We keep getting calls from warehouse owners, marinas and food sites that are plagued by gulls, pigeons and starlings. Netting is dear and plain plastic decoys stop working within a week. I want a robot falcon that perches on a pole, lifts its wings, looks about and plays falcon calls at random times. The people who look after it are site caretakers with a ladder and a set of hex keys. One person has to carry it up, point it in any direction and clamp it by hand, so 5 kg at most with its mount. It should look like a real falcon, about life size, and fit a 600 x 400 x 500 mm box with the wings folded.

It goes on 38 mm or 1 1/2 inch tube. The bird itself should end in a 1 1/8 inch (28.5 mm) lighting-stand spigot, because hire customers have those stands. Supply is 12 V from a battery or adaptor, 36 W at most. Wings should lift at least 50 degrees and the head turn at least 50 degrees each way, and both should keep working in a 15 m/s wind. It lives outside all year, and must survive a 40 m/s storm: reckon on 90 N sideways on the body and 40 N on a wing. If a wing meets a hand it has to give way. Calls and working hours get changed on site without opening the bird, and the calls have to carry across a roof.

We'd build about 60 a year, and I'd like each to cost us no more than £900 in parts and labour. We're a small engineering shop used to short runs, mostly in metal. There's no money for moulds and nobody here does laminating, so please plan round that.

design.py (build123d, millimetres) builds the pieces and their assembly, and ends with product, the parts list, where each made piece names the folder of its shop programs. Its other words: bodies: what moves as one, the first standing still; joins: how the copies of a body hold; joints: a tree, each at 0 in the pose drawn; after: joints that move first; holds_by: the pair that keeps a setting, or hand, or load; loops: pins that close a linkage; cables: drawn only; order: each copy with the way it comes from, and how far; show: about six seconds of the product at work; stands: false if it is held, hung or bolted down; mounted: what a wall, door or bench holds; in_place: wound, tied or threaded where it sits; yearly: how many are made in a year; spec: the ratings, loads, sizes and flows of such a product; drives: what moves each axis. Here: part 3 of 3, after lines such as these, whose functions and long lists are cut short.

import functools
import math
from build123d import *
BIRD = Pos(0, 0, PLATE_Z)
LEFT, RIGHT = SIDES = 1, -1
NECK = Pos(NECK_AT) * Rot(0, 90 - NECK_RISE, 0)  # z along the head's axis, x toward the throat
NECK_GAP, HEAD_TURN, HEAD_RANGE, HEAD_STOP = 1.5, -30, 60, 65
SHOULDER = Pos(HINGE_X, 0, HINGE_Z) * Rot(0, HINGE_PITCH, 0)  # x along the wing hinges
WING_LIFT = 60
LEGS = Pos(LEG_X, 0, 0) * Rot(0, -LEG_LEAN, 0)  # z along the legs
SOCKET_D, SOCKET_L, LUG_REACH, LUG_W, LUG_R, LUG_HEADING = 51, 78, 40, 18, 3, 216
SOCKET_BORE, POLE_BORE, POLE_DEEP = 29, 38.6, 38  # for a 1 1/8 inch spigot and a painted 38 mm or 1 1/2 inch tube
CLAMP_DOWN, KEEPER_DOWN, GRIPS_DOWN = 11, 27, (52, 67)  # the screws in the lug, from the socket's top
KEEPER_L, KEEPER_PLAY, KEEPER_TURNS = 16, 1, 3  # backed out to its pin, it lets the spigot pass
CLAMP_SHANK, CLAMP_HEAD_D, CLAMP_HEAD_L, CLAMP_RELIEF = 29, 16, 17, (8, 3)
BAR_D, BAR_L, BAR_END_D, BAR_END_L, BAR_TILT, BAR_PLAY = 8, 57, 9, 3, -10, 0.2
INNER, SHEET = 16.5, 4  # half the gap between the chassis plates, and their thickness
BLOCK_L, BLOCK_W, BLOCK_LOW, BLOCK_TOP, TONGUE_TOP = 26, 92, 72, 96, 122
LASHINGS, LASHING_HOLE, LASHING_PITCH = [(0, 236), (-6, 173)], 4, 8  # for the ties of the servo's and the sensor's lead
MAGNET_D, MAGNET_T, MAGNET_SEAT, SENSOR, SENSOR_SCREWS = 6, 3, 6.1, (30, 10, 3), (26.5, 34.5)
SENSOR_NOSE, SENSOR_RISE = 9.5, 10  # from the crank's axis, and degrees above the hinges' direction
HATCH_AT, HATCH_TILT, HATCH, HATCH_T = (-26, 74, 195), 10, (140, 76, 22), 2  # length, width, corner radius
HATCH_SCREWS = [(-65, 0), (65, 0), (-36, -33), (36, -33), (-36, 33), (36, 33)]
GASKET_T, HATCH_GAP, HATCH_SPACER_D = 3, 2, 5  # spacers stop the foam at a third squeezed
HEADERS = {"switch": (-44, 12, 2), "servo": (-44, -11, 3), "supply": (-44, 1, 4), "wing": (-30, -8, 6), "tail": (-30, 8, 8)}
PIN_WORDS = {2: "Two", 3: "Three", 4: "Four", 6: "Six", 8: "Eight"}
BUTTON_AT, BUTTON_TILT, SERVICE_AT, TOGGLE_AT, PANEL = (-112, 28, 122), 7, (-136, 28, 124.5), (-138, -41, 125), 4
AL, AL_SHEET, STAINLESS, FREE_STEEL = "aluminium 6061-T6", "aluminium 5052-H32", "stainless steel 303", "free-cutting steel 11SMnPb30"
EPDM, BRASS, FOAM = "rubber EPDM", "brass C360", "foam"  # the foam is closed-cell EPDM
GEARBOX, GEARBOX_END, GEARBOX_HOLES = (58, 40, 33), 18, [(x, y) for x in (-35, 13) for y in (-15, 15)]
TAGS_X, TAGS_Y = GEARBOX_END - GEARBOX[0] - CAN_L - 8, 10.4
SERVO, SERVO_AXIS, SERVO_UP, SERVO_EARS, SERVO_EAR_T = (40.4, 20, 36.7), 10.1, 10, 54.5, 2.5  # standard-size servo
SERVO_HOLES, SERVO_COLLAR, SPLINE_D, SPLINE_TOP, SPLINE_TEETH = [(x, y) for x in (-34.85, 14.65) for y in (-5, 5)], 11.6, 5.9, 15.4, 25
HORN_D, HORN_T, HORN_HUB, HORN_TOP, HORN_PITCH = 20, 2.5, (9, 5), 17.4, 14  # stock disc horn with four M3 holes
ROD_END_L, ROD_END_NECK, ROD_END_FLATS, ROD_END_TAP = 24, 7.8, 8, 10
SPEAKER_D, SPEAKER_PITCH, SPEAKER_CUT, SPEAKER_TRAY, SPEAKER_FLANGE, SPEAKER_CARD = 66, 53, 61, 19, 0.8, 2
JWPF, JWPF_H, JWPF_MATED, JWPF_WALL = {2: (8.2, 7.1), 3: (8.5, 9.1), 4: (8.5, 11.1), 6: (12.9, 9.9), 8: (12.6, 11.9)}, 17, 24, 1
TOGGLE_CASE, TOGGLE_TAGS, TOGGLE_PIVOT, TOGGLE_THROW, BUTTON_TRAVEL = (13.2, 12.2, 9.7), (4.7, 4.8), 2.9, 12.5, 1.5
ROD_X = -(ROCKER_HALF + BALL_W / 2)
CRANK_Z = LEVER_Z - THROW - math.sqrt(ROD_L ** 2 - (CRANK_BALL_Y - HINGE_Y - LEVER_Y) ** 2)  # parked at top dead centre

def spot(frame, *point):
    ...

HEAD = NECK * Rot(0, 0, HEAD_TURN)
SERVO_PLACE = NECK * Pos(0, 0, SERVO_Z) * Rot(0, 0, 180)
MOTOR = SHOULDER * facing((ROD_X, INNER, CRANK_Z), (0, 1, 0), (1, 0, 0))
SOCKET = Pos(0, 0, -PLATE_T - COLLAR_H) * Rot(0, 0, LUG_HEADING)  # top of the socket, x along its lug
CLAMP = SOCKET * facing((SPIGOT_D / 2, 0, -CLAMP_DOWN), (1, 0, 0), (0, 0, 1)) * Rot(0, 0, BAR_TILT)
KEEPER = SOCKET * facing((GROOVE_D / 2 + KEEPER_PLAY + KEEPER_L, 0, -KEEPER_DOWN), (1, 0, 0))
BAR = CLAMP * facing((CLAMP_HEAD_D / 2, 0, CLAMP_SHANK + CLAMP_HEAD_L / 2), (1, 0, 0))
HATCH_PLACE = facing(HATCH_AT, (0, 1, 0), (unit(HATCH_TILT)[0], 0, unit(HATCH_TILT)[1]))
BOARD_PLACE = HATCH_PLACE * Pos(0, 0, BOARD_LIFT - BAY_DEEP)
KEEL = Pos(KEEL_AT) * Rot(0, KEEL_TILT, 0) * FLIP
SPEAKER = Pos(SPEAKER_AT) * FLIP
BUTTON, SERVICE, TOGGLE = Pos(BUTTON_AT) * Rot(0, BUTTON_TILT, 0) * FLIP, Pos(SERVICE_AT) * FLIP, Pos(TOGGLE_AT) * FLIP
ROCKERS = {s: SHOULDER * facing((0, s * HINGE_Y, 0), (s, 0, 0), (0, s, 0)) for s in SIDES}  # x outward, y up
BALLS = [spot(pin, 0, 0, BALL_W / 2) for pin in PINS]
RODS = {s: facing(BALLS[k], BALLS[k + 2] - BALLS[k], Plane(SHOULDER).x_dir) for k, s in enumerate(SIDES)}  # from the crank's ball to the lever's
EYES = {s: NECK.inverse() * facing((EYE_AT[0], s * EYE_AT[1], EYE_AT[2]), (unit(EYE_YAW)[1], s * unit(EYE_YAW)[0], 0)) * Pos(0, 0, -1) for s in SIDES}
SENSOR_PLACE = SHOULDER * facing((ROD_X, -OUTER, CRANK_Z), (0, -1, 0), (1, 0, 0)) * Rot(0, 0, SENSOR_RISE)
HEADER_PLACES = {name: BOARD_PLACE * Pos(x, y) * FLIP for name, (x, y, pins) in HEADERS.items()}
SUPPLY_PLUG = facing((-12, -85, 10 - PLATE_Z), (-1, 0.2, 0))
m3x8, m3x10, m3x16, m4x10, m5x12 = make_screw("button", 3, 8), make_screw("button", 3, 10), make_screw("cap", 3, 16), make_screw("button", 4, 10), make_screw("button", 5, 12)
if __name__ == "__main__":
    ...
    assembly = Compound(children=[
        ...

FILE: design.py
        *[BIRD * HATCH_PLACE * Pos(x, y, HATCH_GAP + HATCH_T) * m3x8 for x, y in HATCH_SCREWS],  # Hatch screw
    ])


# ---------------------------------------------------------------- the product
def at(frame, *point):
    return [round(v, 3) for v in spot(BIRD * frame, *point)]


def way(frame, *direction):
    return [round(v, 6) for v in spot(frame, *direction) - frame.position]


def each(name, *numbers):
    """Copies of a piece: the first so many, or those listed."""
    return [f"{name}-{k}" for k in (range(1, numbers[0] + 1) if len(numbers) == 1 else numbers)]


def put(copies, frame=None, direction=(0, 0, 1), travel=30):
    return {"put": [copies] if isinstance(copies, str) else copies, **({"from": way(frame, *direction), "travel": travel} if frame else {})}


def group(name, *steps):
    return {"group": name, "steps": list(steps)}


def made(folder, material, finish, **more):
    return {"folder": folder, "material": material, "finish": finish, **more}


def unit_part(name, material, finish, grams, **more):
    return {"bought": name, "material": material, "finish": finish, "grams": grams, **more}


def thread(male, d, pitch, start, end):
    return {"male": male, "d": d, "pitch": pitch, "from": list(start), "to": list(end)}


def patched(name, d, pitch, length, grams):
    """A screw that locks itself and can be undone."""
    return unit_part(f"{name}, M{d} x {length}, A2, with nylon locking patch", "stainless steel 304", "stainless steel", grams, threads=[thread(True, d, pitch, (0, 0, 0), (0, 0, -length))])


def along(*points):
    return [["bird", at(frame, *point), way(frame, *Vector(heading).normalized())] for frame, point, heading in points]


def wire(d, colour, header, offset, *route):
    """A lead from its plug under the board, and on along route."""
    return {"d": d, "finish": colour, "through": along((HEADER_PLACES[header], (*offset, JWPF_MATED), RISE), *route)}


def lashed(k, heading):
    return BODY, (LASHINGS[k][0], 1.2 - INNER, LASHINGS[k][1]), heading


BODY = Pos(0, 0, 0)
OUT, IN, RISE, FALL, FORE, AFT = (0, 1, 0), (0, -1, 0), (0, 0, 1), (0, 0, -1), (1, 0, 0), (-1, 0, 0)
SLATE, CREAM, YELLOW = "#5a6b76 paint", "#e6dfc3 paint", "#d6a21e paint"
GEAR_MOTOR = "worm gear motor 12 V 30 rpm, 1.8 N m, 58 x 40, two 8 mm shafts"
HOBBY_SERVO = "waterproof standard servo 60 g, metal gears, 6 V, 180 deg, 2 N m, 25-tooth spline"
CRANK_BEARING = "sealed ball bearing 6701-2RS, 12 x 18 x 4, C 0.93 kN, C0 0.53 kN"
ROD_END = "female rod end M4, right-hand, bore 4, 4 kN"
PUSH_BUTTON = "sealed push button 12 mm, square, momentary, green, 2 A, with nut"
SERVICE_SOCKET = "sealed panel socket M16, 3 pins, IP68, with nut and tethered cap"
TOGGLE_SWITCH = "sealed toggle switch M6, on-off-on, DPDT, 5 A 28 V DC, with nut"
A2 = {"material": "stainless steel 304", "finish": "stainless steel"}
SIDE_NAMES = [(1, LEFT, "left"), (2, RIGHT, "right")]
STANDARD = {"ISO4026 M6x20": ["Pole screw"], "ISO4026 M4x10": ["Crank screw", "Rocker screw", "Hub set screw"],
            "ISO10642 M6x16": ["Spigot screw"], "ISO10642 M3x10": ["Foot screw"],
            "ISO7380 M5x8": ["Bar screw"], "ISO7380 M5x12": ["Block screw", "Brace screw"], "ISO7380 M4x12": ["Bulkhead screw"], "ISO7380 M4x10": ["Motor screw", "Bracket screw"],
            "ISO7380 M3x6": ["Board screw"], "ISO7380 M3x8": ["Hatch screw"], "ISO7380 M3x10": ["Speaker screw", "Sensor screw"],
            "ISO4762 M3x5": ["Drive screw"], "ISO4762 M3x6": ["Horn screw"], "ISO4762 M3x8": ["Keel screw"], "ISO4762 M3x10": ["Housing screw"], "ISO4762 M3x16": ["Hub screw"],
            "ISO4762 M4x10": ["Servo screw"], "ISO4762 M4x16": ["Pin screw"], "ISO2338 4x8": ["Dowel"], "ISO2338 3x20": ["Keeper pin"],
            "INSERT M3x4": ["Foot insert", "Head insert", "Board insert", "Hatch insert", "Keel insert"], "CLINCH M4": ["Chassis nut"], "CLINCH M3": ["Sensor nut"],
            "ISO7089 M4": ["Motor washer"], "ISO4035 M4": ["Rod nut"], "ROD M4x30": ["Rod"], "DIN6799 5": ["E-clip"],
            "BEARING 608": ["Bearing inner ring", "Bearing outer ring"], "MAGNET 6x3": ["Magnet"], "FOOT 10x3": ["Rest pad"], "GLAND M12": ["Cable gland"]}
STAND = ["Pole-1", "Socket-1", "Keeper pin-1", "Supply plug-1", *each("Pole screw", 2)]
FIXED = {"Spigot": 1, "Foot plate": 1, "Spigot screw": 3, "Left foot": 1, "Right foot": 1, "Foot insert": 4, "Foot screw": 4, "Leg": 2, "Tie bolt": 2, "Leg block": 1, "Cable gland": 1, "Thigh plug": 1,
         "Chassis plate": 2, "Chassis nut": 12, "Sensor nut": 2, "Dowel": 12, "Brace": 2, "Brace screw": 4, "Block screw": 4, "Bulkhead screw": 4, "Cable tie": 2,
         "Wing gearbox": 1, "Wing motor": 1, "Wing motor tags": 1, "Motor washer": 4, "Motor screw": 4, "Hall sensor": 1, "Sensor screw": 2, "Crank bearing outer ring": 2, "Centring ring": 1,
         "Wing bracket": 2, "Bracket screw": 8, "Bush": 4, "Neck bulkhead": 1, "Neck servo": 1, "Servo screw": 4, "Bearing outer ring": 2, "Bearing housing": 1, "Housing screw": 4, "Stop pin": 1,
         "Left body": 1, "Right body": 1, "Shell screw": 4, "Shell limiter": 4, "Keel insert": 1, "Keel screw": 1, "Wing seal": 2, "Rest pad": 2, "Speaker": 1, "Speaker ring": 1, "Speaker screw": 4,
         "Test button": 1, "Button nut": 1, "Service socket": 1, "Service cap": 1, "Service nut": 1, "Power switch": 1, "Switch nut": 1, "Board": 1, "Board insert": 6, "Board screw": 6, "Board gasket": 1, "Vent": 1,
         **{f"{size}-pin {part}": 1 for size in PIN_WORDS.values() for part in ("header", "plug")}, "Hatch insert": 6, "Hatch gasket": 1, "Hatch spacer": 6, "Hatch": 1, "Hatch screw": 6}
LOCKED = [("Bar screw-1", "Tommy bar-1"), ("Hub set screw-1", "Head hub-1"),
          *[pair for k in (1, 2) for pair in ((f"Crank screw-{k}", f"Crank-{k}"), (f"Pin screw-{k}", f"Crank-{k}"), (f"Rocker screw-{k}", f"Rocker-{k}"), (f"Pin screw-{k + 2}", f"Rocker-{k}"),
                                              (f"Drive screw-{k}", "Servo horn-1"))]]
PLUGS = {name: (f"{PIN_WORDS[pins]}-pin header-1", f"{PIN_WORDS[pins]}-pin plug-1") for name, (x, y, pins) in HEADERS.items()}

def wing_drive_steps(k, s, side):
    out, pair = (0, s, 0), (2 * k - 1, 2 * k)
    return [group(f"{side} bracket", put(f"Wing bracket-{k}"), put(each("Dowel", 6 * k - 1, 6 * k), BODY, (0, -s, 0), 10),
                  put(f"Bush-{pair[0]}", SHOULDER, FORE, 10), put(f"Bush-{pair[1]}", SHOULDER, AFT, 10)),
            put(f"@{side} bracket", BODY, out), put(each("Bracket screw", *range(4 * k - 3, 4 * k + 1)), BODY, out, 50),
            put(f"@{side} crank", BODY, out), put(f"Crank screw-{k}", SHOULDER, FALL, 20),
            group(f"{side} rod", put(f"Rod-{k}"), put(f"Rod nut-{pair[0]}", RODS[s], FALL, 15), put(f"Rod nut-{pair[1]}", RODS[s], RISE, 15),
                  put([f"Rod end-{pair[0]}", f"Rod end ball-{k}"], RODS[s], FALL, 15), put([f"Rod end-{pair[1]}", f"Rod end ball-{k + 2}"], RODS[s], RISE, 15)),
            group(f"{side} rocker", put(f"Rocker-{k}"), put(f"@{side} rod", SHOULDER, AFT), put(f"Pin screw-{k + 2}", SHOULDER, AFT)),
            put(f"@{side} rocker", BODY, out, 50), put(f"Pin screw-{k}", BODY, out, 25), put(f"Hinge spacer-{k}", BODY, out),
            put(f"Wing shaft-{k}", SHOULDER, AFT, 60), put(each("E-clip", *pair), SHOULDER, RISE, 15), put(f"Rocker screw-{k}", SHOULDER, RISE, 20)]


product = {
    "name": "Perched robotic falcon bird scarer",
    "yearly": 60,
    "pieces": {
        "Left body": made("left_body", "PA12", CREAM), "Right body": made("right_body", "PA12", CREAM), "Head": made("head", "PA12", SLATE),
        "Left wing": made("left_wing", "PA12", SLATE), "Right wing": made("right_wing", "PA12", SLATE),
        "Left foot": made("left_foot", "PA12", YELLOW), "Right foot": made("right_foot", "PA12", YELLOW), "Leg": made("leg", "stainless steel 304", YELLOW),
        "Pole": made("pole", "mild steel S235", "black paint"), "Foot plate": made("foot_plate", AL_SHEET, "#5d6870 paint"), "Spigot": made("spigot", AL, "aluminium"),
        "Socket": made("socket", AL, "aluminium", threads=[thread(False, 10, 1.5, (LUG_REACH, 0, -CLAMP_DOWN), (SOCKET_BORE / 2, 0, -CLAMP_DOWN))]),
        "Clamp screw": made("clamp_screw", FREE_STEEL, "zinc steel", threads=[thread(True, 10, 1.5, (0, 0, 0), (0, 0, CLAMP_SHANK - CLAMP_RELIEF[1]))]),
        "Tommy bar": made("tommy_bar", FREE_STEEL, "zinc steel"),
        "Leg block": made("leg_block", AL, "aluminium"), "Chassis plate": made("chassis_plate", AL_SHEET, "aluminium"), "Wing bracket": made("wing_bracket", AL_SHEET, "aluminium"),
        "Rocker": made("rocker", AL, "black anodised"), "Wing shaft": made("wing_shaft", STAINLESS, "stainless steel"), "Crank": made("crank", AL, "aluminium"),
        "Wing seal": made("wing_seal", EPDM, "black rubber"), "Neck bulkhead": made("bulkhead", AL, "aluminium"), "Bearing housing": made("bearing_housing", AL, "aluminium"),
        "Neck shaft": made("neck_shaft", STAINLESS, "stainless steel"), "Head hub": made("head_hub", AL, "aluminium"), "Coupling disc": made("coupling_disc", BRASS, "brass"),
        "Hatch": made("hatch", AL_SHEET, CREAM), "Hatch gasket": made("hatch_gasket", FOAM, "black rubber"), "Speaker ring": made("speaker_ring", AL_SHEET, "aluminium"),
        "Thigh plug": made("thigh_plug", FOAM, "black rubber"), "Board": made("board", "FR4", "green plastic"),
        "Brace": made("brace", AL, "aluminium"), "Board gasket": made("board_gasket", FOAM, "black rubber"), "Centring ring": made("centring_ring", AL, "aluminium"),
        **{name: {"bought": size, **(A2 if size.startswith(("ISO", "DIN", "ROD")) else {})} for size, names in STANDARD.items() for name in names},
        "Tie bolt": unit_part("countersunk socket screw DIN 7991, M6 x 100, A2", "stainless steel 304", "stainless steel", 23.5, threads=[thread(True, 6, 1, (0, 0, -70), (0, 0, -100))]),
        "Keeper screw": patched("set screw ISO 4026", 6, 1, KEEPER_L, 2.7), "Wing screw": patched("button head screw ISO 7380", 4, 0.7, 8, 1.1),
        "Shell screw": patched("flanged button head screw ISO 7380-2", 4, 0.7, 10, 1.5),
        "Wing motor": unit_part(GEAR_MOTOR, "nickel steel", "nickel", 160), "Wing motor tags": unit_part(GEAR_MOTOR, "brass", "brass", 0.22),
        "Wing gearbox": unit_part(GEAR_MOTOR, "zinc alloy", "zinc alloy", 230, threads=[thread(False, 4, 0.7, (x, y, 0), (x, y, -6)) for x, y in GEARBOX_HOLES]),
        "Wing motor shaft": unit_part(GEAR_MOTOR, "steel", "steel", 24.6),
        "Crank bearing inner ring": unit_part(CRANK_BEARING, "bearing steel", "steel", 1.1), "Crank bearing outer ring": unit_part(CRANK_BEARING, "bearing steel", "steel", 2),
        "Neck servo": unit_part(HOBBY_SERVO, "pa6, glass-filled", "black plastic", 59),
        "Neck servo output": unit_part(HOBBY_SERVO, "brass", "brass", 1.2, threads=[thread(False, 3, 0.5, (0, 0, SPLINE_TOP), (0, 0, SPLINE_TOP - 4.8))]),
        "Servo horn": unit_part("aluminium servo disc horn, 25 teeth, 20 mm, four M3 on a 14 mm circle", "aluminium", "aluminium", 2.2,
                                threads=[thread(False, 3, 0.5, (s * HORN_PITCH / 2, 0, HORN_TOP), (s * HORN_PITCH / 2, 0, HORN_TOP - HORN_T)) for s in SIDES]),
        "Nape plug": unit_part("silicone blanking plug with flange and lip, for a 5 mm hole in a 2 mm wall, grey", "silicone", "#5a6b76 plastic", 0.2),
        "Rod end": unit_part(ROD_END, "zinc steel", "zinc steel", 8.5, threads=[thread(False, 4, 0.7, (0, 0, -ROD_END_L), (0, 0, ROD_END_TAP - ROD_END_L))]),
        "Rod end ball": unit_part(ROD_END, "bearing steel", "chrome", 2.5),
        "Hatch spacer": unit_part("aluminium round spacer M3 x 2, plain, outside 5", "aluminium", "aluminium", 0.06),
        "Stop pin": unit_part("hardened dowel pin 3 m6 x 16, stainless C1, ISO 8734", "stainless steel 420, hardened", "stainless steel", 0.9),
        "Hinge spacer": unit_part("round spacer M6 x 20, bore 6.4, outside 12, nylon", "pa66", "white plastic", 1.8),
        "Shell limiter": unit_part("knurled compression limiter for M4, 4.2 x 7 x 3, stainless", STAINLESS, "stainless steel", 0.6),
        "Wing limiter": unit_part("knurled compression limiter for M4, 4.2 x 6 x 3, stainless", STAINLESS, "stainless steel", 0.35),
        "Cable tie": unit_part("cable tie 2.5 x 100, nylon, 80 N", "pa66", "black plastic", 0.15, flexible=True),
        "Bush": unit_part("flanged plain bush 6 x 8 x 4, flange 12, plastic", "filled pa6 with solid lubricant", "dark grey plastic", 0.22),
        "V-ring": unit_part("V-ring seal VA-8", "rubber NBR", "black rubber", 0.4),
        "Eye": unit_part("glass bird's eye 14 mm, dark brown", "glass", "#2e160e plastic", 1.2),
        "Hall sensor": unit_part("flat Hall switch 30 x 10 x 3, 3 wires, 3.3 V", "pa6", "black plastic", 2),
        "Speaker": unit_part("weatherproof loudspeaker 66 x 66 x 33, 8 ohm, 10 W, polypropylene cone", "zinc steel", "black plastic", 138),
        "Vent": unit_part("self-adhesive vent patch 10 mm, IP67", "membrane on a polyester backing", "white plastic", 0.03),
        "Test button": unit_part(PUSH_BUTTON, "pa6", "black plastic", 4, threads=[thread(True, 12, 0.75, (0, 0, 0), (0, 0, -12))]),
        "Test button cap": unit_part(PUSH_BUTTON, "pa6", "#12a55a plastic", 1),
        "Button nut": unit_part("panel nut M12 x 0.75", "nickel brass", "nickel", 1.1, threads=[thread(False, 12, 0.75, (0, 0, 0), (0, 0, 3))]),
        "Service socket": unit_part(SERVICE_SOCKET, "pa6", "black plastic", 6, threads=[thread(True, 16, 1.5, (0, 0, 0), (0, 0, -15))]),
        "Service cap": unit_part(SERVICE_SOCKET, "rubber", "black rubber", 1.7),
        "Service nut": unit_part("panel nut M16 x 1.5", "pa6", "black plastic", 0.5, threads=[thread(False, 16, 1.5, (0, 0, 0), (0, 0, 3))]),
        "Power switch": unit_part(TOGGLE_SWITCH, "thermoset plastic", "black plastic", 5, threads=[thread(True, 6, 0.75, (0, 0, -PANEL), (0, 0, 9 - PANEL))]),
        "Power switch lever": unit_part(TOGGLE_SWITCH, "brass", "black rubber", 1),
        "Switch nut": unit_part("panel nut M6 x 0.75", "brass", "black paint", 0.5, threads=[thread(False, 6, 0.75, (0, 0, 0), (0, 0, 2))]),
        **{f"{size}-pin {part}": unit_part(f"JST JWPF sealed {part}, {pins} pins, 3 A, IPX7", "PBT", "white plastic", 0.4 + 0.2 * pins)
           for pins, size in PIN_WORDS.items() for part in ("header", "plug")},
        "Supply plug": unit_part("sealed cable plug M12 A, IP67, 4 pins of 4 A, straight, for 4 to 6.5 mm cable", "pa66, with a nickel brass ring", "black plastic", 23),
    },
    "bodies": {
        "stand": STAND,
        "keeper": ["Keeper screw-1"],
        "clamp": ["Clamp screw-1"],
        "bar": ["Tommy bar-1", "Bar screw-1"],
        "bird": [copy for name, count in FIXED.items() for copy in each(name, count)],
        "crank": ["Wing motor shaft-1", "Magnet-1", *[f"{name}-{k}" for name in ("Crank", "Crank screw", "Crank bearing inner ring", "Rod end ball", "Pin screw") for k in (1, 2)]],
        **{f"{side} wing": [f"{side.title()} wing-1", *[f"{name}-{k}" for name in ("Rocker", "Rocker screw", "Wing shaft", "Hinge spacer")], *[f"{name}-{k + 2}" for name in ("Rod end ball", "Pin screw")],
                            *[copy for name in ("E-clip", "Wing screw", "Wing limiter") for copy in each(name, 2 * k - 1, 2 * k)]] for k, s, side in SIDE_NAMES},
        **{f"{side} rod": [f"Rod-{k}", *each("Rod end", 2 * k - 1, 2 * k), *each("Rod nut", 2 * k - 1, 2 * k)] for k, s, side in SIDE_NAMES},
        # The Oldham disc also slides in its slots by what the two shafts are out of line
        "head": ["Head-1", "Head hub-1", "Hub set screw-1", "Neck shaft-1", "V-ring-1", "Coupling disc-1", "Neck servo output-1", "Servo horn-1", "Horn screw-1", "Nape plug-1",
                 *[copy for name in ("Eye", "Hub screw", "Head insert", "Bearing inner ring", "Drive screw") for copy in each(name, 2)]],
        "switch lever": ["Power switch lever-1"],
        "button cap": ["Test button cap-1"],
    },
    "joins": [
        ["Left body-1", "Right body-1", "glue"],  # only a bead of silicone in the lap, cut for service; screws hold the halves
        ["Thigh plug-1", "Cable gland-1", "press"], ["Magnet-1", "Crank-2", "glue"], ["Stop pin-1", "Bearing housing-1", "press"], ["Keeper pin-1", "Socket-1", "press"], ["V-ring-1", "Neck shaft-1", "press"],
        ["Nape plug-1", "Head-1", "snap"], ["Service cap-1", "Service socket-1", "press"], ["Vent-1", "Left body-1", "glue"], ["Centring ring-1", "Chassis plate-1", "press"],
        *[[screw, nut, "glue"] for screw, nut in LOCKED],  # only a removable thread locker
        *[[f"Chassis nut-{n + 1}", f"Chassis plate-{n // 6 + 1}", "press"] for n in range(12)],
        *[[f"Dowel-{n + 1}", ("Leg block-1", "Neck bulkhead-1", f"Wing bracket-{n // 6 + 1}")[n // 2 % 3], "press"] for n in range(12)],
        *[[f"Bush-{n + 1}", f"Wing bracket-{n // 2 + 1}", "press"] for n in range(4)],
        # The knurled inserts and limiters are melted in, not pressed cold
        *[[f"{name} limiter-{n + 1}", f"{'Left' if n < 2 else 'Right'} {part}-1", "press"] for name, part in (("Shell", "body"), ("Wing", "wing")) for n in range(4)],
        *[[f"Foot insert-{n + 1}", "Left foot-1" if n < 2 else "Right foot-1", "press"] for n in range(4)],
        *[[copy, "Left body-1", "press"] for copy in each("Board insert", 6) + each("Hatch insert", 6) + ["Keel insert-1"]],
        *[[copy, "Head-1", "press"] for copy in each("Head insert", 2)],
        *[join for k, s, side in SIDE_NAMES for join in (
            [f"Sensor nut-{k}", "Chassis plate-2", "press"], [f"Eye-{k}", "Head-1", "glue"],
            [f"Bearing inner ring-{k}", "Neck shaft-1", "press"], [f"Bearing outer ring-{k}", "Bearing housing-1", "press"], [f"Crank bearing inner ring-{k}", f"Crank-{k}", "press"],
            [f"Cable tie-{k}", "Chassis plate-2", "tie"], [f"Wing seal-{k}", f"{side.title()} body-1", "glue"], [f"Rest pad-{k}", f"{side.title()} body-1", "glue"])],
        *[join for header, plug in PLUGS.values() for join in ([header, "Board-1", "solder"], [plug, header, "press"])],
    ],
    "joints": [
        # The bar lies level at the end of this range; slid through, it lets the screw turn on and out
        {"name": "clamp", "type": "screw", "on": "stand", "moves": "clamp", "at": at(CLAMP, 0, 0, 0), "axis": way(CLAMP, *RISE), "pitch": 1.5, "range": [0, 90 - BAR_TILT]},
        {"name": "bar", "type": "slide", "on": "clamp", "moves": "bar", "at": at(BAR, 0, 0, 0), "axis": way(BAR, *RISE), "range": [0, BAR_L - BAR_END_L - CLAMP_HEAD_D],
         "after": {"clamp": 90 - BAR_TILT}, "holds_by": "hand"},
        # Backed out with a key, the keeper lets the bird be dropped in and lifted off; screwed in, it stands free in the spigot's groove.
        {"name": "keeper", "type": "screw", "on": "stand", "moves": "keeper", "at": at(KEEPER, 0, 0, 0), "axis": way(KEEPER, *RISE), "pitch": 1, "range": [0, 360 * KEEPER_TURNS]},
        # The spigot turns all round; past half a turn each way the cable is unplugged and led round the pole
        {"name": "heading", "type": "hinge", "on": "stand", "moves": "bird", "at": at(BODY, 0, 0, 0), "axis": [0, 0, 1], "after": {"clamp": 45}, "holds_by": ["Clamp screw-1", "Spigot-1"]},
        {"name": "head", "type": "hinge", "on": "bird", "moves": "head", "at": at(NECK, 0, 0, 0), "axis": way(NECK, *RISE), "range": [-HEAD_RANGE - HEAD_TURN, HEAD_RANGE - HEAD_TURN]},
        {"name": "crank", "type": "hinge", "on": "bird", "moves": "crank", "at": at(SHOULDER, ROD_X, 0, CRANK_Z), "axis": [0, 1, 0]},
        *[joint for k, s, side in SIDE_NAMES for joint in (
            {"name": f"{side} wing", "type": "hinge", "on": "bird", "moves": f"{side} wing", "at": at(ROCKERS[s], 0, 0, 0), "axis": way(ROCKERS[s], *RISE), "range": [0, WING_LIFT]},
            {"name": f"{side} rod", "type": "ball", "on": f"{side} wing", "moves": f"{side} rod", "at": at(BODY, *BALLS[k + 1]), "axis": way(RODS[s], *RISE)})],
        # Off in the middle, as it stands, and on to one side; the other side is not wired.
        {"name": "power", "type": "hinge", "on": "bird", "moves": "switch lever", "at": at(TOGGLE, 0, 0, TOGGLE_PIVOT), "axis": way(TOGGLE, *OUT), "range": [-TOGGLE_THROW, TOGGLE_THROW],
         "holds_by": ["Power switch-1", "Power switch lever-1"]},
        {"name": "test", "type": "slide", "on": "bird", "moves": "button cap", "at": at(BUTTON, 0, 0, 0), "axis": way(BUTTON, *FALL), "range": [0, BUTTON_TRAVEL],
         "holds_by": "hand"},  # its own spring returns it
    ],
    "loops": [{"type": "ball", "between": [f"{side} rod", "crank"], "at": at(BODY, *BALLS[k - 1]), "axis": [0, 1, 0]} for k, s, side in SIDE_NAMES],
    "drives": [
        # The bridge holds the motor to 0.86 A, which is 1.15 of its 1.8 N m; the controller reads the current, and reverses a blocked wing within 0.2 s.
        {"joint": "crank", "by": ["Wing gearbox-1", "Wing motor shaft-1"], "rated": 1.15, "peak": 1.15, "speed": 180},
        {"joint": "head", "by": ["Neck servo-1", "Neck servo output-1"], "rated": 0.6, "peak": 1.8, "speed": 300},
    ],
    # 12 V, 3 A at most, from a battery or mains adaptor with a fuse of its own: supply plug, gland, J1 (two cores a pole), resettable fuse,
    #   J2 to the power switch (the stop switch) and back, reverse-polarity FET, surge diode.
    #   Wing motor, limited to 0.86 A: DRV8870 bridge, J4. Speaker, 8 ohm, 6 W, 0.6 A: a second DRV8870 as a class-D stage, its filter, J5.
    # 6 V, 3 A from a TPS5430 step-down converter (1.5 A of the 12 V): neck servo, 2.6 A stalled, with its pulse, J3.
    # 3.3 V, 0.1 A from an AMS1117 on the 6 V rail: ATmega328P, clock, sound memory; Hall sensor, J4; test button and service socket, J5.
    # Each lead has 40 mm of slack behind the chassis, so that the board lifts out with its plugs on; the switch's loop lets the right half come 110 mm off.
    "cables": [
        {"d": 6, "finish": "black rubber", "through": [
            ["stand", at(SUPPLY_PLUG, 0, 0, 43), way(SUPPLY_PLUG, *RISE)], ["stand", at(BODY, -99, -65, -106), [-0.55, 0.3, 0.78]], ["stand", at(BODY, -118, -52, -63), [-0.15, 0.3, 0.94]],
            *along((BODY, (-112, -36, -16), (0.35, 0.5, 0.8)), (BODY, (-92, -15, 6), (0.8, 0.45, 0.4)), (BODY, (-60, -4, 16), (0.95, 0.2, 0.25)), (LEGS, (0, 0, 46), RISE), (LEGS, (0, 0, TONGUE_TOP + 2), RISE),
                   (BODY, (-42, -8, 148), (-0.75, -0.55, 0.35)), (BODY, (-72, -24, 158), (-0.85, -0.2, 0.45)), (BODY, (-82, -8, 182), (0.4, 0.85, 0.35)), (HEADER_PLACES["supply"], (0, 0, JWPF_MATED), FALL))]},
        *[wire(1.6, "red plastic", "switch", (0, s), (BODY, (-85, 8, 170 + s), (-1, -0.1, 0)), (BODY, (-135, 20, 180 + s), (-1, 0.1, 0.1)), (BODY, (-184 - s, -2, 180), IN),
               (BODY, (-156, -36, 175 + s), (1, -0.4, -0.2)), (TOGGLE, (TOGGLE_TAGS[0] * (1 + s) / 2, TOGGLE_TAGS[1] / 2, -PANEL - 14), RISE)) for s in SIDES],
        *[wire(1.6, colour, "wing", (2 * s, 2), (BODY, (-72, 14, 204 + s), (-1, -0.3, 0.2)), (BODY, (-96 - s, 4, 222 + 2 * s), RISE), (MOTOR, (TAGS_X, -TAGS_Y * s, -INNER), FORE))
          for s, colour in zip(SIDES, ("red plastic", "black plastic"))],
        wire(2.2, "black plastic", "wing", (0, -1), (BODY, (-70, 8, 194), (-0.6, -0.8, 0)), (BODY, (-64, -12, 184), (0.9, -0.2, -0.4)), (BODY, (-24, -9, 176), FORE), lashed(1, FORE),
             (BODY, (40, -8, 160), FORE), (BODY, (92, -16, 175), (0.1, -0.7, 0.7)), (SENSOR_PLACE, (SENSOR_NOSE + SENSOR[0], 0, SENSOR[2] / 2), AFT)),
        wire(2.2, "orange plastic", "servo", (0, 0), (BODY, (-92, 8, 200), (-0.8, -0.6, 0.1)), (BODY, (-104, -12, 220), (0.2, -0.3, 0.9)), (BODY, (-62, -16, 240), FORE), lashed(0, FORE),
             (BODY, (22, -9, 253), (1, 0.2, 0.3)), (BODY, (48, -2, 254), (1, 0.1, -0.2)), (SERVO_PLACE, (SERVO_AXIS, 0, SERVO_UP - SERVO[2] + 4), AFT)),
        *[wire(1.3, colour, "tail", (2 * s, -3), (BODY, (-66, 12, 166 + s), (-0.8, 0, -0.6)), (BODY, (-110, 36, 168 + s), (-1, 0.3, 0.1)), (BODY, (-168, 42, 156 + s), (-1, 0, -0.2)),
               (SPEAKER, (3 * s, -29, -SPEAKER_TRAY - 0.25), OUT)) for s, colour in zip(SIDES, ("red plastic", "black plastic"))],
        *[wire(1.3, "green plastic", "tail", (2 * s, -1), (BODY, (-62, 8, 162 + s), (-0.6, 0, -0.8)), (BODY, (-92, 22, 164 + s), (-0.9, 0.2, 0.3)), (BUTTON, (2.5 * s, 0, -23), RISE)) for s in SIDES],
        wire(2.2, "grey plastic", "tail", (0, 2), (BODY, (-70, 2, 178), (-1, -0.1, 0)), (BODY, (-115, 16, 176), (-0.9, 0.3, -0.2)), (SERVICE, (0, 0, -19), RISE)),
    ],
    # For service, the wings and the head come off, while the bird stays on its legs. The right half comes off first, and its switch is unplugged;
    # from that side the supply, servo and wing plugs are pulled, and the left half comes off with its board and the tail's leads.
    # The hatch opens with the left wing raised, or taken off by its two screws; the left half's rear screw lies under the hatch's gasket.
    "order": [
        group("spindle", put("Neck shaft-1"), put(["Bearing inner ring-1", "Bearing outer ring-1"], NECK, FALL, 20), put(["Bearing inner ring-2", "Bearing outer ring-2"], NECK, RISE, 35)),
        # The housing is warmed, so that the bearings go in without a load on their balls.
        group("housing", put("Bearing housing-1"), put("Stop pin-1", NECK), put("@spindle", NECK, FALL, 50), put("V-ring-1", NECK)),
        group("servo", put(["Neck servo-1", "Neck servo output-1"]), put("Servo horn-1", NECK, RISE, 10), put(["Horn screw-1", *each("Drive screw", 2)], NECK, RISE, 10)),
        group("neck", put("Neck bulkhead-1"), put(each("Dowel", 3, 4), BODY, OUT, 10), put(each("Dowel", 9, 10), BODY, IN, 10),
              put("@servo", NECK, FALL), put(each("Servo screw", 4), NECK, FALL, 45), put("Coupling disc-1", NECK), put("@housing", NECK), put(each("Housing screw", 4), NECK, RISE, 50)),
        group("block", put("Leg block-1"), put(each("Dowel", 1, 2), BODY, OUT, 10), put(each("Dowel", 7, 8), BODY, IN, 10), put("Cable gland-1", LEGS, FALL, 15), put("Thigh plug-1", LEGS, FALL, 15)),
        group("right plate", put("Chassis plate-2"), put(each("Chassis nut", *range(7, 13)) + each("Sensor nut", 2), BODY, OUT, 10),
              put("Hall sensor-1", BODY, IN, 10), put(each("Sensor screw", 2), BODY, IN, 15)),
        group("left crank", put("Crank-1"), put(["Crank bearing inner ring-1", "Crank bearing outer ring-1"], BODY, IN, 10)),
        group("right crank", put("Crank-2"), put("Magnet-1", BODY, OUT, 10), put(["Crank bearing inner ring-2", "Crank bearing outer ring-2"], BODY, OUT, 10)),
        group("board", put("Board-1"), put([header for header, plug in PLUGS.values()], BOARD_PLACE, FALL, 10)),
        group("left shell", put("Left body-1"), put(each("Board insert", 6) + each("Hatch insert", 6), HATCH_PLACE, RISE, 35), put("Keel insert-1", KEEL, RISE, 15), put(each("Shell limiter", 2), BODY, IN),
              put(["Vent-1", "Board gasket-1"], HATCH_PLACE), put("@board", HATCH_PLACE, RISE, 45), put(each("Board screw", 6), HATCH_PLACE, RISE, 35),
              put(["Test button-1", "Test button cap-1"], BUTTON), put("Button nut-1", BUTTON, FALL, 22), put(["Service socket-1", "Service cap-1"], SERVICE), put("Service nut-1", SERVICE, FALL, 18),
              put("Speaker-1", BODY, IN, 50), {"put": ["Speaker ring-1"], "path": [[0, 0, 35], [0, -60, 0]]}, put(each("Speaker screw", 1, 2), SPEAKER, RISE, 15),
              put(PLUGS["tail"][1], BODY, IN, 45)),
        group("right shell", put("Right body-1"), put(each("Shell limiter", 3, 4), BODY, OUT), {"put": ["Power switch-1", "Power switch lever-1"], "path": [[0, 0, 26], [0, 60, 0]]}, put("Switch nut-1", TOGGLE, RISE, 20)),
        group("head", put("Head-1"), put(each("Head insert", 2), HEAD, FALL, 50), put("Head hub-1", HEAD, FALL, 50), put(each("Hub screw", 2), HEAD, FALL, 60),
              *[put(f"Eye-{k}", HEAD * EYES[s], RISE, 15) for k, s, side in SIDE_NAMES]),
        *[group(f"{side} wing", put(f"{side.title()} wing-1"), put(each("Wing limiter", 2 * k - 1, 2 * k), SHOULDER, FALL)) for k, s, side in SIDE_NAMES],
        group("gasket", put("Hatch gasket-1"), put(each("Hatch spacer", 6), HATCH_PLACE, RISE, 10)),
        group("left foot", put("Left foot-1"), put(each("Foot insert", 1, 2), BODY, FALL, 10)),
        group("right foot", put("Right foot-1"), put(each("Foot insert", 3, 4), BODY, FALL, 10)),
        group("feet", put("Foot plate-1"), put("Spigot-1", BODY, FALL, 10), put(each("Spigot screw", 3), BODY), put("@left foot", BODY), put("@right foot", BODY),
              put(each("Foot screw", 4), BODY, FALL, 15), put(each("Leg", 2), LEGS, RISE, 40)),
        group("bird", put("Chassis plate-1"), put(each("Chassis nut", 6), BODY, IN, 10), put("Centring ring-1", BODY, IN, 10),
              put(["Wing gearbox-1", "Wing motor-1", "Wing motor tags-1", "Wing motor shaft-1"], BODY, IN), put(each("Motor washer", 4), BODY, OUT, 10), put(each("Motor screw", 4), BODY, OUT, 15),
              put("@block", BODY, IN, 70), put("@neck", BODY, IN, 70), put(each("Brace", 2), BODY, IN, 50),
              put(each("Block screw", 2) + each("Bulkhead screw", 2) + each("Brace screw", 2), BODY, OUT, 15), put("@right plate", BODY, IN),
              put(each("Block screw", 3, 4) + each("Bulkhead screw", 3, 4) + each("Brace screw", 3, 4), BODY, IN, 15), {"put": each("Cable tie", 2), "in_place": "tied"},
              *[step for side in SIDE_NAMES for step in wing_drive_steps(*side)],
              put("@feet", LEGS, FALL, 45), put(each("Tie bolt", 2), LEGS, FALL, 105),
              put("@left shell", BODY, OUT, 140), put(each("Shell screw", 2), BODY, OUT, 70), put([PLUGS[name][1] for name in ("supply", "servo", "wing", "switch")], BODY, IN, 90),
              put("@right shell", BODY, IN, 110), put(each("Shell screw", 3, 4), BODY, IN, 70), put(each("Speaker screw", 3, 4), SPEAKER, RISE, 15), put("Keel screw-1", KEEL, RISE, 15),
              put("@gasket", HATCH_PLACE), put("Hatch-1", HATCH_PLACE), put(each("Hatch screw", 6), HATCH_PLACE),
              *[step for k, s, side in SIDE_NAMES for step in (put([f"Wing seal-{k}", f"Rest pad-{k}"], BODY, (0, s, 0), 40), put(f"@{side} wing", BODY, (0, s, 0), 40),
                                                              put(each("Wing screw", 2 * k - 1, 2 * k), SHOULDER, FALL, 30))],
              put("@head", NECK, RISE, 50), put("Hub set screw-1", HEAD, AFT, 60), put("Nape plug-1", HEAD, AFT, 15)),
        group("clamp", put("Clamp screw-1"), put("Tommy bar-1", BAR, FALL, 25), put("Bar screw-1", BAR, RISE, 15)),
        put("Pole-1"), put("Socket-1", BODY, RISE, 45), put(each("Pole screw", 2), SOCKET, FORE), put("@bird", BODY, RISE, 50), put("Keeper screw-1", SOCKET, FORE, 35), put("Keeper pin-1", SOCKET, OUT),
        put("@clamp", SOCKET, FORE, 35), put("Supply plug-1", BODY),
    ],
    "show": [{"move": {"head": 80}, "seconds": 0.8}, {"move": {"crank": 360, "head": 30}, "seconds": 2, "steady": True}, {"move": {"head": -25}, "seconds": 0.7},
             {"move": {"crank": 720, "head": 30}, "seconds": 2, "steady": True}, {"move": {"head": 0}, "seconds": 0.5}],
    "stands": False,
    "mounted": ["Pole-1"],
    # The mass is an estimate: 4 kg with the mount, and the stub of the pole. The loads are those of a 40 m/s storm.
    "spec": {"grams": 4130, "volts": 12, "watts": 36, "loads": [{"on": "Left wing-1", "newtons": 40, "way": [0, 1, 0], "at": at(BODY, -40, 140, 180)},
                                                                {"on": "Left body-1", "newtons": 90, "way": [0, -1, 0], "at": at(BODY, 0, 70, 200)}]},
}
